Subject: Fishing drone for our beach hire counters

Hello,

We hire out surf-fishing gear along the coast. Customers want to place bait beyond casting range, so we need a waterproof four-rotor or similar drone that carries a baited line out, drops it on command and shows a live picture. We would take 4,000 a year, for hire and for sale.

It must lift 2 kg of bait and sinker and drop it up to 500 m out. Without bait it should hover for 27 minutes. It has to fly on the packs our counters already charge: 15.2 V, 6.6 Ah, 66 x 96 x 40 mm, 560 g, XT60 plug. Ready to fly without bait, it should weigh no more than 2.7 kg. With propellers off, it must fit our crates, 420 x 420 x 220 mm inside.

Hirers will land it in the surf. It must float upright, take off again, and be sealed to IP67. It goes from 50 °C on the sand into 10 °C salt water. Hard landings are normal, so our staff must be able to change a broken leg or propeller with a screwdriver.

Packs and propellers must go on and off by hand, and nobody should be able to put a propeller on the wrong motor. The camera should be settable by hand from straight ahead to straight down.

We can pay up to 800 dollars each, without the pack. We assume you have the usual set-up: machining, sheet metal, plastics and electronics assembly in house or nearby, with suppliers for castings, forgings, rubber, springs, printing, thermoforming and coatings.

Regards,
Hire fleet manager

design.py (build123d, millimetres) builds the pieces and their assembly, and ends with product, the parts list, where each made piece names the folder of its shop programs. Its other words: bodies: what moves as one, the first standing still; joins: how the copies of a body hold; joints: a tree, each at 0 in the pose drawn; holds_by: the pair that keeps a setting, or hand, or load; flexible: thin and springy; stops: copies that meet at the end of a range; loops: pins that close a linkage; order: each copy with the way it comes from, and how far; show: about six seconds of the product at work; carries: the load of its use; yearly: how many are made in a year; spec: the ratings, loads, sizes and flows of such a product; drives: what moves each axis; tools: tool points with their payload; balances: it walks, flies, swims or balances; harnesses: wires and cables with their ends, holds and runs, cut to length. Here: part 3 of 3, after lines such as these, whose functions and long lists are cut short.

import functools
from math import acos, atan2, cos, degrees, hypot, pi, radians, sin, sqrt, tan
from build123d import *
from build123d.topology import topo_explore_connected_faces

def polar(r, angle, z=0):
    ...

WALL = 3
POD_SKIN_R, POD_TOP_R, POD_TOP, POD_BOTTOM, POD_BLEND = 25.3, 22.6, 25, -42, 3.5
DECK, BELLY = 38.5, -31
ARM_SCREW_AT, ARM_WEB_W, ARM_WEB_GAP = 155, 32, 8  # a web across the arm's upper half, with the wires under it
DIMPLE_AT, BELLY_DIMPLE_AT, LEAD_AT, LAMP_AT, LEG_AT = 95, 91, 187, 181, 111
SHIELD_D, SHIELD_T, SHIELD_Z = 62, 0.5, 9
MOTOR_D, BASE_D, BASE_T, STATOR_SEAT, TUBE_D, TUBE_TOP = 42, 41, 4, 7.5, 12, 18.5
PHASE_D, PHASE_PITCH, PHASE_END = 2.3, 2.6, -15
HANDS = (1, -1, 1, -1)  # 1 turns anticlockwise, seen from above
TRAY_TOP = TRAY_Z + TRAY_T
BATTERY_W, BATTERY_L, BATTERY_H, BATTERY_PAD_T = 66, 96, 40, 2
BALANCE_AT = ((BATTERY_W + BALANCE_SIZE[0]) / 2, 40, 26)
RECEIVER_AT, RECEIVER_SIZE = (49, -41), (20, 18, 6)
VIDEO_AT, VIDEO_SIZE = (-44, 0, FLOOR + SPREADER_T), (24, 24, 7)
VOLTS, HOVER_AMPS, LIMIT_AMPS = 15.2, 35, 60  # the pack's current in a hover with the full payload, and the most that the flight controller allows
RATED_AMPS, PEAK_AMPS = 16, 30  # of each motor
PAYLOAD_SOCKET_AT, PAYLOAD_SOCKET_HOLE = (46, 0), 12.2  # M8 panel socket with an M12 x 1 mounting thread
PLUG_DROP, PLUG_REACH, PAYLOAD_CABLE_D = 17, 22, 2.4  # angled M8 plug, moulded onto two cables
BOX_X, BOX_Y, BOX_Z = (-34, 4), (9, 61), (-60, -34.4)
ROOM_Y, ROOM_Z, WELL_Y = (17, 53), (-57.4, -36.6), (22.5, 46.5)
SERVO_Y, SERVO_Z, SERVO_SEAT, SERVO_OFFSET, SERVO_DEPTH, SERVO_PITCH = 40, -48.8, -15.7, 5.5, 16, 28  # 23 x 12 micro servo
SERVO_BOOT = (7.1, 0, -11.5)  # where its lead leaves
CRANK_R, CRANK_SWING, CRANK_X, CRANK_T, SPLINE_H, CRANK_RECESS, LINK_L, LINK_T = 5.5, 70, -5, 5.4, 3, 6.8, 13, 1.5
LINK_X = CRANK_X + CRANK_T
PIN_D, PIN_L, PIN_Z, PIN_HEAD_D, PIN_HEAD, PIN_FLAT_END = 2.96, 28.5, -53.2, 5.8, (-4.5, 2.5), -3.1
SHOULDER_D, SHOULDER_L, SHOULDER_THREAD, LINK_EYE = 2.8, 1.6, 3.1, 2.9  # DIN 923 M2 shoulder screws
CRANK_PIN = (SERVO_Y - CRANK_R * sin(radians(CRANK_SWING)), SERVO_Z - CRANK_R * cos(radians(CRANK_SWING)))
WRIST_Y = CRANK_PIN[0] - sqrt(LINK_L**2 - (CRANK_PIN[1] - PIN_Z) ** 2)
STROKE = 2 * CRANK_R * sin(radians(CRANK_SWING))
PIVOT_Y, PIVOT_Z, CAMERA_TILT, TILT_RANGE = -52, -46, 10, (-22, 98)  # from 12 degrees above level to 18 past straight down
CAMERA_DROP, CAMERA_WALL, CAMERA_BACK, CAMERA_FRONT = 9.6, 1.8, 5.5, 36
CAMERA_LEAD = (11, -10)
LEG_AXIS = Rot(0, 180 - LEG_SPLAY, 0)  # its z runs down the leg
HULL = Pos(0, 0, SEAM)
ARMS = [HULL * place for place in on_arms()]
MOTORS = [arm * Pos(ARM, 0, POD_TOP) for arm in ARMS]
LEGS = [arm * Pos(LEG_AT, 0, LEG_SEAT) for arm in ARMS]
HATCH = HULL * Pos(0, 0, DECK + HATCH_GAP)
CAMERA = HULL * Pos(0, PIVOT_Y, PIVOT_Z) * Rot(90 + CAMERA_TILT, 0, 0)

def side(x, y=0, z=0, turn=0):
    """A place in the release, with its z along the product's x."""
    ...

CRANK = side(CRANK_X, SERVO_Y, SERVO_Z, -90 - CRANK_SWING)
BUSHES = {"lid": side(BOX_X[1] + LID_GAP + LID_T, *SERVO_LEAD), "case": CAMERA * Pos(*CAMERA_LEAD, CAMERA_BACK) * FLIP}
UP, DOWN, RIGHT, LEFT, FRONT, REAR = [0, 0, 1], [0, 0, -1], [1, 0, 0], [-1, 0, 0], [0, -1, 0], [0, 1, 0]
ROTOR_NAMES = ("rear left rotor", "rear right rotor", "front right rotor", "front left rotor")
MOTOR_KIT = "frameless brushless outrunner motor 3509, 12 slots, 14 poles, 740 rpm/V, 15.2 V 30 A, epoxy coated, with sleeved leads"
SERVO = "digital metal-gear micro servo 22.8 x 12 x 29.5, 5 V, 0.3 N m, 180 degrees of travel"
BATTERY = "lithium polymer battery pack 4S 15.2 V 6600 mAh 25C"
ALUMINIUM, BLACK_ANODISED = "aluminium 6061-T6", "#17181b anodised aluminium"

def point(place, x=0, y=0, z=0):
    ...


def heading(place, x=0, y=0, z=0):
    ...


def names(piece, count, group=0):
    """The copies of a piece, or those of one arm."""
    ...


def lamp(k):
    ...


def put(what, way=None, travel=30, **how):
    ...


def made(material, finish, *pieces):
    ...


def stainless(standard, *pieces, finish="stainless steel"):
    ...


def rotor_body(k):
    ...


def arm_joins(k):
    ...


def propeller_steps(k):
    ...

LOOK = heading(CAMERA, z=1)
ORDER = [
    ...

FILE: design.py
    *[put(f"{piece}-{k + 1}", heading(LEGS[k] * LEG_AXIS, z=1)) for piece in ("Leg", "Foot") for k in range(4)],
    put("Belly plate-1", DOWN), put(names("Belly screw", 4), DOWN),
    {"group": "release", "steps": [
        {"group": "hook", "steps": [put("Hook-1"), put("Pin bush-1", FRONT, 45), put("Pin bush-2", REAR)]},
        put("Release box-1"), put("Pin O-ring-1", FRONT), put("@hook", FRONT), put(names("Hook screw", 2), FRONT, 60),
        put(["Servo-1", "Servo output-1"], path=[[0, 0, 4.1], [45, 0, 0]]), put(names("Servo screw", 2), RIGHT, 35),
        put("Release pin-1", path=[[0, ROOM_Y[0] - WRIST_Y + PIN_L + 0.3, 0], [20, 0, 0]]),
        put("Crank-1", RIGHT), put("Crank washer-1", RIGHT), put("Crank screw-1", RIGHT), put("Link-1", RIGHT), put(names("Link screw", 2), RIGHT),
        put("Release gasket-1", RIGHT), put("Release lid-1", RIGHT), put(names("Lid screw", 4), RIGHT), put("Lead bush-1", RIGHT),
        put("Camera bracket-1", UP), put(names("Bracket screw", 2), UP),
        {"group": "camera", "steps": [put("Camera bezel-1"), put("Camera window-1", LOOK), put("Camera module-1", heading(CAMERA, z=-1)),
                                     put("Camera case-1", heading(CAMERA, z=-1)), put("Lead bush-2", heading(CAMERA, z=-1))]},
        put("@camera", FRONT), put("Tilt bolt-1", RIGHT, 40), put("Tilt spring washer-1", LEFT), put("Tilt nut-1", LEFT)]},
    put("@release", DOWN), put("Cross screw-1", RIGHT, 20), put("Payload plug-1", DOWN),
    put(["Battery-1", "Balance plug-1"], UP, 60), put("Hatch gasket-1", UP),
    {"group": "hatch", "steps": [
        put("Hatch-1"), put("Vent membrane-1", UP), put("Turret cap-1", UP), put("Satellite board-1", DOWN, 40), put(names("Satellite screw", 2), DOWN, 40),
        put("Shield disc-1", DOWN), put(names("Shield screw", 3), DOWN), put(names("Thumbscrew O-ring", 4), UP)]},
    put("@hatch", UP, 45), put(names("Thumbscrew", 4), UP),
    put(names("Lock spring", 4), UP), *[step for k in range(4) for step in propeller_steps(k)],
]

# Rails. 15.2 V: battery, XT60H pair (the main switch; 35 A without end, 60 A for a climb), 125 A fuse against shorts, shunt, four speed controllers of 30 A.
# The full payload hovers on 35 A; the flight controller reads the shunt (ISENSE) and holds the sum to 60 A, within which any motor may take its peak.
# +5V, 0.4 A of 2 A, from a converter and fuse of its own: flight controller, receiver and satellite board (Controller link).
# AUX5V, 1.3 A of 3 A, from a second converter: video transmitter 0.4 A (Video lead), four lamps 0.25 A through a switch (LAMP; Feed and Lamp lead),
# servo and camera 0.6 A through a resettable fuse (PAY5V; Payload feed and lead).
# 3.3 V and the gates' 10 V are made on the boards. Each motor hangs on its speed controller, which outputs M1 to M4 of the flight board command;
# SERVO works the release. LAMPS flashes arming, satellite fix and a low pack, and the receiver sends these to the pilot with volts and amps.


def hull(*at):
    return point(HULL, *at)


def end(copy, by, place, at, out, row=None, **more):
    return {"on": copy, "by": by, "at": point(place, *at), "out": heading(place, *out), **({"row": heading(place, *row)} if row else {}), **more}


def pads(board, ref, place=HULL, out=None):
    return {"board": board, "ref": ref, **({"out": heading(place, *out)} if out else {})}


def inline(by, mate, place, at, out, row, **more):
    return {"by": by, "mates": mate, "at": point(place, *at), "out": heading(place, *out), "row": heading(place, *row), **more}


def stuck(by, copy, place, at, along):
    return {"by": by, "on": copy, "at": point(place, *at), "along": heading(place, *along)}


def lead(name, after, a, b, way, wires, cover=None, **holds):
    """A harness between two ends, wired pin to pin; wires: net, size and colour, amps."""
    return {"name": name, "after": after, "ends": {"a": a, "b": b}, "holds": holds, "runs": [{"via": ["a", *way, "b"], **({"cover": cover} if cover else {})}],
            "wires": [[net, f"a.{pin}", f"b.{pin}", wire, amps] for pin, (net, wire, amps) in enumerate(wires, 1)]}


def fine(net, colour, amps=0.01):
    return net, f"AWG28 silicone {colour}", amps


def aerial(name, a, hand, length):
    """Taped under the deck, 22 mm above the waterline; hand: the side of the hull."""
    under = DECK - WALL - 0.6
    tape = stuck("tape", "Upper shell-1", HULL, (44.5 * hand, -44.5, under), (hand, 1, 0)) | {"after": "@top"}
    tip = {"by": "open", "at": hull(60 * hand, -26, under - 1), "out": heading(HULL, -hand, -1.5), "after": "@top"}
    way = [length, hull(45 * hand, -63, 8), hull(35 * hand, -56, 27), "tape", 24.3]
    return {**lead(name, "Receiver-1", a, tip, way, [], tape=tape), "cables": [{"kind": "coax", "d": 1.13, "from": "a", "to": "b"}]}


def phases(size):
    """Each phase conducts for two thirds of a turn."""
    return [(net, f"{size} silicone {colour}", round(RATED_AMPS * sqrt(2 / 3))) for net, colour in zip("UVW", ("red", "yellow", "black"))]


def arm_harnesses(k):
    """The motor lead is stuck to the upper shell, and the two phase leads are long enough to be plugged before the hull is shut."""
    n, arm, esc = k + 1, ARMS[k], f"Speed controller-{k + 1}"
    plug = (107, 0, 8)
    return [
        lead(f"Feed {n}", "Spreader screw-1", pads("Power board-1", f"J{n + 1}", arm, (1, 0, 0.3)), pads(esc, "J1", arm, (-1, 0, 0.15)), [16],
             [("VBAT", "AWG14 silicone red", RATED_AMPS), fine("LAMP", "orange", 0.06), fine(f"M{n}>PWM", "white"), ("GND", "AWG14 silicone black", RATED_AMPS)]),
        lead(f"Lamp lead {n}", "Spreader screw-1", pads(esc, "J3", arm, (1, -0.3, 0.6)), pads(lamp(k), "J1", arm, (-1, 0, 0.3)),
             [60, point(arm, 110, 12, -9.5), "dab", 39, point(arm, 155, 8.5, -16)], [fine("LAMP", "orange", 0.06), fine("GND", "black", 0.06)],
             dab=stuck("glue", "Lower shell-1", arm, (140, 8, -18), RIGHT)),
        lead(f"Phase lead {n}", "Spreader screw-1", pads(esc, "J2", arm, (-0.15, 0, 1)), inline("MR30", f"Motor lead {n}.b", arm, plug, LEFT, FRONT),
             [35, point(arm, 84, 0, 2)], phases("AWG16")),
        lead(f"Motor lead {n}", "Seam gasket-1", end(f"Stator sleeve-{n}", "lead", arm, (LEAD_AT, 0, POD_TOP + PHASE_END), DOWN, FRONT, pitch=PHASE_PITCH),
             inline("MR30", f"Phase lead {n}.b", arm, plug, RIGHT, FRONT, fitted_in_place=True), [40, "dab", 43], phases("AWG18"),
             dab=stuck("glue", "Upper shell-1", arm, (ARM_SCREW_AT, -7.4, 5), LEFT))]


MAINS = [("PACK", "AWG12 silicone red", HOVER_AMPS), ("GND", "AWG12 silicone black", HOVER_AMPS)]
MAIN_PLUG = (-50, 28, 20)
RECEIVER_TOP, VIDEO_TOP = TRAY_TOP + RECEIVER_SIZE[2], HULL * Pos(VIDEO_AT) * Pos(0, 0, VIDEO_SIZE[2])
PAYLOAD_CORES = (  # bush, unit, and for each of its pins: net, pin of the plug, colour, amps
    ("lid", "servo", (("GND", 3, "brown", 0.5), ("PAY5V", 1, "red", 0.5), ("SERVO", 2, "orange", 0.01))),
    ("case", "camera", (("PAY5V", 1, "red", 0.12), ("GND", 3, "black", 0.12), ("VIDEO", 4, "yellow", 0.01))))
HARNESSES = [
    *[harness for k in range(4) for harness in arm_harnesses(k)],
    lead("Power lead", "Spreader screw-1", pads("Power board-1", "J1", out=(-1, 0, 0.4)), inline("XT60", "Battery lead.b", HULL, MAIN_PLUG, FRONT, UP, amps=35, mm2=3.5),
         [69, hull(-44, 0, -12), hull(-54, -3, 4)], MAINS),
    lead("Battery lead", "Battery-1", end("Battery-1", "lead", HULL, (-20, BATTERY_L / 2, 20), REAR, UP, pitch=6),
         inline("XT60", "Power lead.b", HULL, MAIN_PLUG, REAR, UP, amps=35, mm2=3.5), [54, hull(-35, 63, 20)], MAINS),
    lead("Balance lead", "Battery-1", end("Battery-1", "lead", HULL, (20, BATTERY_L / 2, BALANCE_AT[2]), REAR, UP, pitch=1.5),
         end("Battery-1", "JST XH 5", HULL, BALANCE_AT, REAR, UP, drawn="Balance plug-1"), [33, hull(28, 56, 26)],
         [(f"CELL{n}", f"AWG24 silicone {colour}", 0.3) for n, colour in enumerate(("black", "blue", "green", "yellow", "red"))]),
    lead("Controller link", "@flight controller", pads("Power board-1", "J8") | {"after": "Spreader screw-1"}, pads("Flight board-1", "J1"),
         [105, hull(14, 42, -15), hull(40, 43, -10), hull(52, 38, 16)],
         [fine("+5V", "red", 0.4), fine("GND", "black", 0.4), fine("SERVO", "orange"), *[fine(f"M{n + 1}", c) for n, c in enumerate(("white", "grey", "blue", "green"))],
          fine("VSENSE", "yellow"), fine("ISENSE", "brown"), fine("LAMPS", "violet")]),
    lead("Satellite lead", "Satellite screw-1", pads("Flight board-1", "J2"), pads("Satellite board-1", "J1"),
         [145, hull(54, -22, 31), hull(46, -36, 33), hull(38, -22, 32), hull(44, 14, 36), hull(33, 20, 50), "tape", 31],
         [fine("+5V", "red", 0.07), fine("GPS_IN", "white"), fine("GPS_OUT", "green"), fine("SCL", "yellow"), fine("SDA", "blue"), fine("GND", "black", 0.07)], "sleeve",
         tape=stuck("tape", "Shield disc-1", HATCH, polar(22, 30, SHIELD_Z + 1.7), polar(-1, 30))),
    lead("Receiver lead", "@flight controller", pads("Flight board-1", "J3"), end("Receiver-1", "JST GH 4", HULL, (RECEIVER_AT[0], RECEIVER_AT[1] + 5, RECEIVER_TOP), UP, RIGHT),
         [30, hull(51, -30, 20)], [fine("RC_IN", "white"), fine("RC_OUT", "yellow"), fine("+5V", "red", 0.1), fine("GND", "black", 0.1)]),

    lead("Video lead", "Spreader screw-1", pads("Power board-1", "J7"),
         end("Video transmitter-1", "JST GH 3", VIDEO_TOP, (0, -9.5, 0), UP, RIGHT),
         [70, hull(-8, -39, -13), hull(-22, -27, -10), hull(-38, -17, -9)], [fine("AUX5V", "red", 0.4), fine("GND", "black", 0.4), fine("VIDEO", "yellow")]),
    aerial("Control aerial", end("Receiver-1", "lead", HULL, (RECEIVER_AT[0], RECEIVER_AT[1] - RECEIVER_SIZE[1] / 2, TRAY_TOP + 2), FRONT), 1, 65),
    aerial("Video aerial", end("Video transmitter-1", "lead", VIDEO_TOP, (-10.8, -9.5, 0), (0, -1, 1)), -1, 110),
    lead("Payload feed", "Spreader screw-1", pads("Power board-1", "J6", out=UP), end("Payload socket-1", "solder", HULL, (*PAYLOAD_SOCKET_AT, BELLY + 10), UP, REAR, pitch=2),
         [31, hull(35, 0, -11)], [fine("PAY5V", "red", 0.6), fine("SERVO", "orange"), fine("GND", "black", 0.6), fine("VIDEO", "yellow")]),
    # The plug is moulded onto two round cables; each is threaded through its bush as its case is shut, and stripped inside
    {"name": "Payload lead", "after": "Payload plug-1",
     "ends": {"plug": end("Payload socket-1", "M8 4", HULL, (PAYLOAD_SOCKET_AT[0], -PLUG_REACH, BELLY - PLUG_DROP), FRONT, drawn="Payload plug-1", fitted_in_place=True),
              **{f"in {name}": {"by": "strip", "at": point(place, z=-4), "along": heading(place, z=-1), "body": body}
                 for (name, place), body in zip(BUSHES.items(), ("hull", "camera"))},
              "servo": end("Servo-1", "lead", side(SERVO_SEAT, SERVO_Y, SERVO_Z), SERVO_BOOT, RIGHT, REAR, pitch=1),
              "camera": end("Camera module-1", "solder", CAMERA, (8.5, CAMERA_LEAD[1], CAMERA_FRONT - 17), DOWN, REAR, pitch=1.25, after="Camera module-1")},
     "holds": {name: {"by": f"Lead bush-{n}", "at": point(place, z=1), "along": heading(place, z=1)} for n, (name, place) in enumerate(BUSHES.items(), 1)},
     "runs": [["plug", 125, hull(36, -38, -46), hull(24, -26, -45), hull(24, 30, -42), "lid", 5, "in lid"],
              ["in lid", 38, hull(-15, 48, -40), hull(-26, 49, -44), "servo"],
              ["plug", 68, hull(32, -48, -48), "case", 5, "in case"], ["in case", 10, "camera"]],
     "cables": [{"kind": "3x0.08 PUR cable", "d": PAYLOAD_CABLE_D, "from": "plug", "to": f"in {bush}",
                 "cores": [[net, str(pin), str(n), colour, amps] for n, (net, pin, colour, amps) in enumerate(cores, 1)]} for bush, _, cores in PAYLOAD_CORES],
     "wires": [[net, f"in {bush}.{n}", f"{unit}.{n}", f"AWG28 {colour}", amps]
               for bush, unit, cores in PAYLOAD_CORES for n, (net, _, colour, amps) in enumerate(cores, 1)]},
]

product = {
    "name": "Waterproof fishing quadcopter",
    "yearly": 4000,
    "pieces": {
        **made("ASA", "#f4400c plastic", "Upper shell"),  # moulds like ABS, and bears sunlight
        **made("ASA", "#33342f plastic", "Lower shell"),
        **made("PC", "#0d1119 plastic", "Hatch", "Turret cap"),
        **made("PC", "clear", "Lamp lens"),
        **made("ASA", "black plastic", "Camera case", "Camera bezel"),
        **made("ABS", "grey plastic", "Controller case", "Controller cover"),
        **made("PA6-GF30", "#2c323b plastic", "Propeller CCW", "Propeller CW"),
        **made("PA6-GF30", "#3a3b38 plastic", "Leg socket"),
        **made("acetal (POM)", "black plastic", "Pin bush"),
        **made("silicone", "black rubber", "Seam gasket", "Release gasket"),
        **made("silicone", "grey rubber", "Thermal pad"),
        **made("rubber EPDM", "black rubber", "Lead grommet", "Lead bush", "Foot"),
        **made("foam", "black foam", "Hatch gasket", "Damping pad", "Battery pad"),  # self-adhesive closed-cell EPDM sponge
        **made(ALUMINIUM, BLACK_ANODISED, "Motor base", "Motor bell", "Adapter CCW", "Adapter CW", "Propeller hub CCW", "Propeller hub CW", "Propeller cap CCW", "Propeller cap CW",
               "Belly plate", "Release box"),
        **made(ALUMINIUM, "aluminium", "Hook", "Crank", "Camera bracket"),
        **made("aluminium 5052-H32", "aluminium", "Motor plate", "Heat spreader", "Shield disc"),
        **made("aluminium 5052-H32", BLACK_ANODISED, "Release lid"),
        **made("stainless steel 316", "stainless steel", "Release pin", "Thumbscrew"),
        **made("brass C260", "brass", "Link"),  # turns on stainless shoulders without galling
        **made("stainless steel 420", "stainless steel", "Motor shaft"),
        **made("stainless steel 304", "stainless steel", "Lock spring"),
        **made("phenolic laminate", "black plastic", "Tray"),
        **made("FR4", "green", "Power board", "Speed controller", "Flight board", "Satellite board", "Front lamp board", "Rear lamp board"),
        "Stator core": {"bought": MOTOR_KIT, "material": "electrical steel M270-35A", "finish": "#2f4a3a paint", "grams": 30},
        "Stator winding": {"bought": MOTOR_KIT, "material": "copper", "finish": "copper", "grams": 17},
        "Stator sleeve": {"bought": MOTOR_KIT, "finish": "black plastic", "grams": 2},
        "Magnet ring": {"bought": MOTOR_KIT, "material": "steel", "finish": "#141416 paint", "grams": 28},
        "Bearing outer ring": {"bought": "BEARING 684", "material": "stainless steel 420"},
        "Bearing inner ring": {"bought": "BEARING 684", "material": "stainless steel 420"},
        "Shaft clip": {"bought": "DIN6799 3.2", "material": "stainless spring steel 301", "finish": "stainless steel", "flexible": True},
        "Tilt spring washer": {"bought": "disc spring washer 8 x 3.2 x 0.4, 0.6 high, to DIN 2093", "material": "stainless spring steel 301", "finish": "stainless steel",
                               "flexible": True},
        "Leg": {"bought": "pultruded carbon tube 7 x 5, 81 long", "material": "carbon fibre", "finish": "black plastic", "grams": 2.4},
        "Pod bumper": {"bought": "push-in rubber bumper 13 x 1.5 with a 7.6 stem", "material": "rubber EPDM", "finish": "black rubber", "grams": 0.4},
        "Lead potting": {"bought": "silicone potting resin, neutral cure", "material": "silicone", "finish": "black rubber", "grams": 0.2},
        "Vent membrane": {"bought": "self-adhesive vent membrane 30 mm on a polyester backing, active diameter 24 mm, 15 l/min at 70 mbar, IP67",
                          "material": "PET", "finish": "white plastic", "grams": 0.1},
        # A flight pack has no cut-off, which would drop the aircraft: the flight controller warns and flies home, and the pack is unplugged after use
        "Battery": {"bought": BATTERY, "finish": "#d01c3a plastic", "grams": 560},
        "Balance plug": {"bought": BATTERY, "finish": "white plastic", "grams": 0.5},  # hangs on its lead, and is plugged only to charge
        "Battery strap": {"bought": "hook-and-loop strap 20 x 300 with buckle", "material": "nylon webbing", "finish": "black fabric", "grams": 5, "flexible": True},
        "Receiver": {"bought": "radio receiver 2.4 GHz with telemetry, two-way serial, 5 V 0.5 W", "finish": "black plastic", "grams": 4},
        "Video transmitter": {"bought": "video transmitter 5.8 GHz, 5 V 2 W", "finish": "aluminium", "grams": 8},
        "Payload socket": {"bought": "M8 panel socket, 4 poles, 4 A, IP68, with its seal", "material": "PA6", "finish": "black plastic", "grams": 5,
                           "threads": [{"male": True, "d": 12, "pitch": 1, "from": [0, 0, 0], "to": [0, 0, 10]},
                                       {"male": True, "d": 8, "pitch": 1, "from": [0, 0, -3], "to": [0, 0, -10]}]},
        "Payload plug": {"bought": "M8 angled plug, 4 poles, 4 A, IP68, moulded splitter with two cable outlets", "material": "PA6", "finish": "black plastic", "grams": 6,
                         "threads": [{"male": False, "d": 8, "pitch": 1, "from": [0, 0, -3.5], "to": [0, 0, -10]}]},
        "Servo": {"bought": SERVO, "finish": "black plastic", "grams": 14.3},
        "Servo output": {"bought": SERVO, "finish": "brass", "grams": 1.5, "threads": [{"male": False, "d": 2, "pitch": 0.4, "from": [0, 0, SPLINE_H - 0.2], "to": [0, 0, -3]}]},
        "Camera module": {"bought": "camera module 19 x 19, 1/3 inch, 120 degree lens, 5 V 0.6 W", "finish": "black plastic", "grams": 8},
        "Camera window": {"bought": "glass window 22 x 1.1", "material": "glass", "finish": "clear", "grams": 1},
        **{piece: {"bought": "ORING 3x1", "material": "rubber EPDM"} for piece in ("Thumbscrew O-ring", "Pin O-ring")},
        "Seam O-ring": {"bought": "ORING 3x1.5", "material": "rubber EPDM"},
        "Motor O-ring": {"bought": "ORING 4.5x1.5", "material": "rubber EPDM"},
        "Hatch insert": {"bought": "INSERT M3x5"},
        "Belly insert": {"bought": "INSERT M3x5"},
        # Machine screws go in with threadlocker
        **stainless("TAPPING 2.9x13", "Seam screw", "Tray screw"),
        **stainless("TAPPING 2.2x6.5", "Satellite screw", "Shield screw", "Power board screw"),
        **stainless("TAPPING 2.2x9.5", "Leg screw", "Spreader screw", "Controller screw"),
        **stainless("ISO4762 M3x10", "Motor screw"),
        **stainless("bonded sealing washer M3, 3.1 x 6.4 x 1", "Sealing washer"),
        **stainless("round spacer 3.2 x 4.5 x 3", "Motor spacer"),
        **stainless("ISO4762 M2x10", "Adapter screw"),
        **stainless("ISO10642 M2.5x8", "Propeller screw", finish="blackened steel"),
        **stainless("ISO10642 M3x8", "Belly screw"),
        **stainless("ISO4762 M4x16", "Cross screw"),
        **stainless("ISO4762 M2.5x8", "Hook screw"),
        **stainless("ISO7045 M2x6", "Servo screw", "Lid screw"),
        **stainless("ISO7045 M2x5", "Crank screw"),
        **stainless("ISO7380 M2.5x6", "Bracket screw"),
        **stainless("ISO4762 M3x25", "Tilt bolt"),
        **stainless("ISO10511 M3", "Tilt nut"),
        **stainless("ISO4035 M12x1", "Socket nut"),
        "Link screw": {"bought": "shoulder screw M2, shoulder 2.8 x 1.6, to DIN 923", "material": "stainless steel 316", "finish": "stainless steel",
                       "threads": [{"male": True, "d": 2, "pitch": 0.4, "from": [0, 0, 0], "to": [0, 0, -SHOULDER_THREAD]}]},
        **stainless("shim washer 4.1 x 5.6 x 0.3", "Shaft shim"),
        **stainless("shim washer 4.1 x 5.6 x 1", "Bell spacer"),
        **stainless("wide washer 2.2 x 6.5 x 0.5", "Crank washer"),
    },
    "bodies": {
        "hull": ["Lower shell-1"],
        **{name: rotor_body(k) for k, name in enumerate(ROTOR_NAMES)},
        "crank": ["Servo output-1", "Crank-1", "Crank washer-1", "Crank screw-1", "Link screw-1"],
        "link": ["Link-1"],
        "pin": ["Release pin-1", "Link screw-2"],
        "camera": ["Camera case-1", "Camera bezel-1", "Camera window-1", "Camera module-1", "Lead bush-2"],
    },
    "joins": [
        *[join for k in range(4) for join in arm_joins(k)],
        ["Vent membrane-1", "Hatch-1", "glue"], ["Turret cap-1", "Hatch-1", "glue"], ["Hatch gasket-1", "Upper shell-1", "glue"],
        ["Damping pad-1", "Tray-1", "glue"], ["Controller case-1", "Damping pad-1", "glue"], ["Battery pad-1", "Tray-1", "glue"],
        ["Receiver-1", "Tray-1", "glue"],  # double-sided tape
        ["Heat spreader-1", "Lower shell-1", "glue"], ["Video transmitter-1", "Heat spreader-1", "glue"],  # heat-conducting silicone adhesive
        ["Battery strap-1", "Battery-1", "tie"], ["Battery strap-1", "Tray-1", "tie"],  # drawn through its buckle and closed by hook and loop
        ["Pin bush-1", "Hook-1", "press"], ["Pin bush-2", "Hook-1", "press"], ["Lead bush-1", "Release lid-1", "glue"], ["Lead bush-2", "Camera case-1", "glue"],
        ["Tilt nut-1", "Tilt bolt-1", "glue"],  # threadlocker, as the knuckle turns under the bolt's head
        ["Camera bezel-1", "Camera case-1", "glue"], ["Camera window-1", "Camera bezel-1", "glue"], ["Camera module-1", "Camera bezel-1", "glue"],
    ],
    "joints": [
        *[{"name": name, "type": "hinge", "on": "hull", "moves": name, "at": point(motor, z=STATOR_SEAT), "axis": [0, 0, hand]}
          for name, motor, hand in zip(ROTOR_NAMES, MOTORS, HANDS)],
        {"name": "release", "type": "hinge", "on": "hull", "moves": "crank", "at": point(CRANK), "axis": RIGHT, "range": [0, 2 * CRANK_SWING]},
        {"name": "link", "type": "hinge", "on": "crank", "moves": "link", "at": point(side(LINK_X + SHOULDER_L / 2, *CRANK_PIN)), "axis": RIGHT},
        {"name": "pin", "type": "slide", "on": "hull", "moves": "pin", "at": point(HULL, 0, BOX_Y[0], PIN_Z), "axis": REAR, "range": [0, STROKE]},
        {"name": "camera tilt", "type": "hinge", "on": "hull", "moves": "camera", "at": point(CAMERA), "axis": RIGHT, "range": list(TILT_RANGE),
         "holds_by": ["Camera bracket-1", "Camera case-1"]},
    ],
    "stops": [{"joint": "camera tilt", "at": at, "between": ["Camera case-1", other]} for at, other in zip(TILT_RANGE, ("Camera bracket-1", "Hook-1"))],
    "loops": [{"between": ["link", "pin"], "at": point(side(LINK_X + SHOULDER_L / 2, WRIST_Y, PIN_Z)), "axis": RIGHT}],
    "drives": [
        # 740 rpm/V gives 0.0129 N m an ampere: 16 A rated, 30 A peak, 8000 rpm under the propeller's load
        *[{"joint": name, "by": [f"Stator core-{k + 1}", f"Magnet ring-{k + 1}"], "rated": 0.2, "peak": 0.39, "speed": 48000} for k, name in enumerate(ROTOR_NAMES)],
        {"joint": "release", "by": ["Servo-1", "Servo output-1"], "rated": 0.15, "peak": 0.3, "speed": 375},
    ],
    "tools": [{"on": "Hook-1", "at": point(HULL, z=PIN_Z), "payload_kg": 2}],
    "carries": [{"on": ["Release pin-1"], "newtons": 20}],
    "balances": True,  # it flies; afloat it displaces 2.2 of its 3.3 litres, with the waterline 12 mm above the seam
    "harnesses": HARNESSES,
    "order": ORDER,
    "show": [
        {"move": {**dict.fromkeys(ROTOR_NAMES, 720)}, "seconds": 1.5, "steady": True},
        {"move": {**dict.fromkeys(ROTOR_NAMES, 2160), "camera tilt": 70}, "seconds": 1.5, "steady": True},
        {"move": {**dict.fromkeys(ROTOR_NAMES, 3240), "release": 2 * CRANK_SWING}, "seconds": 1, "steady": True},
        {"move": {**dict.fromkeys(ROTOR_NAMES, 4320), "release": 0}, "seconds": 1, "steady": True},
        {"move": {**dict.fromkeys(ROTOR_NAMES, 5400), "camera tilt": 0}, "seconds": 1.2, "steady": True},
    ],
    "spec": {"grams": 2160, "volts": 15.2, "watts": 200, "ip": 67, "run_hours": 0.45,
             # 20 N of bait drags on the pin with 0.25 in the bushes and 0.45 under a dry steel ring, and the O-ring adds 2 N
             "work": [{"drive": "release", "by": "motor", "out": "pin", "travel": 10, "newtons": 16, "rated": 150}]},
}
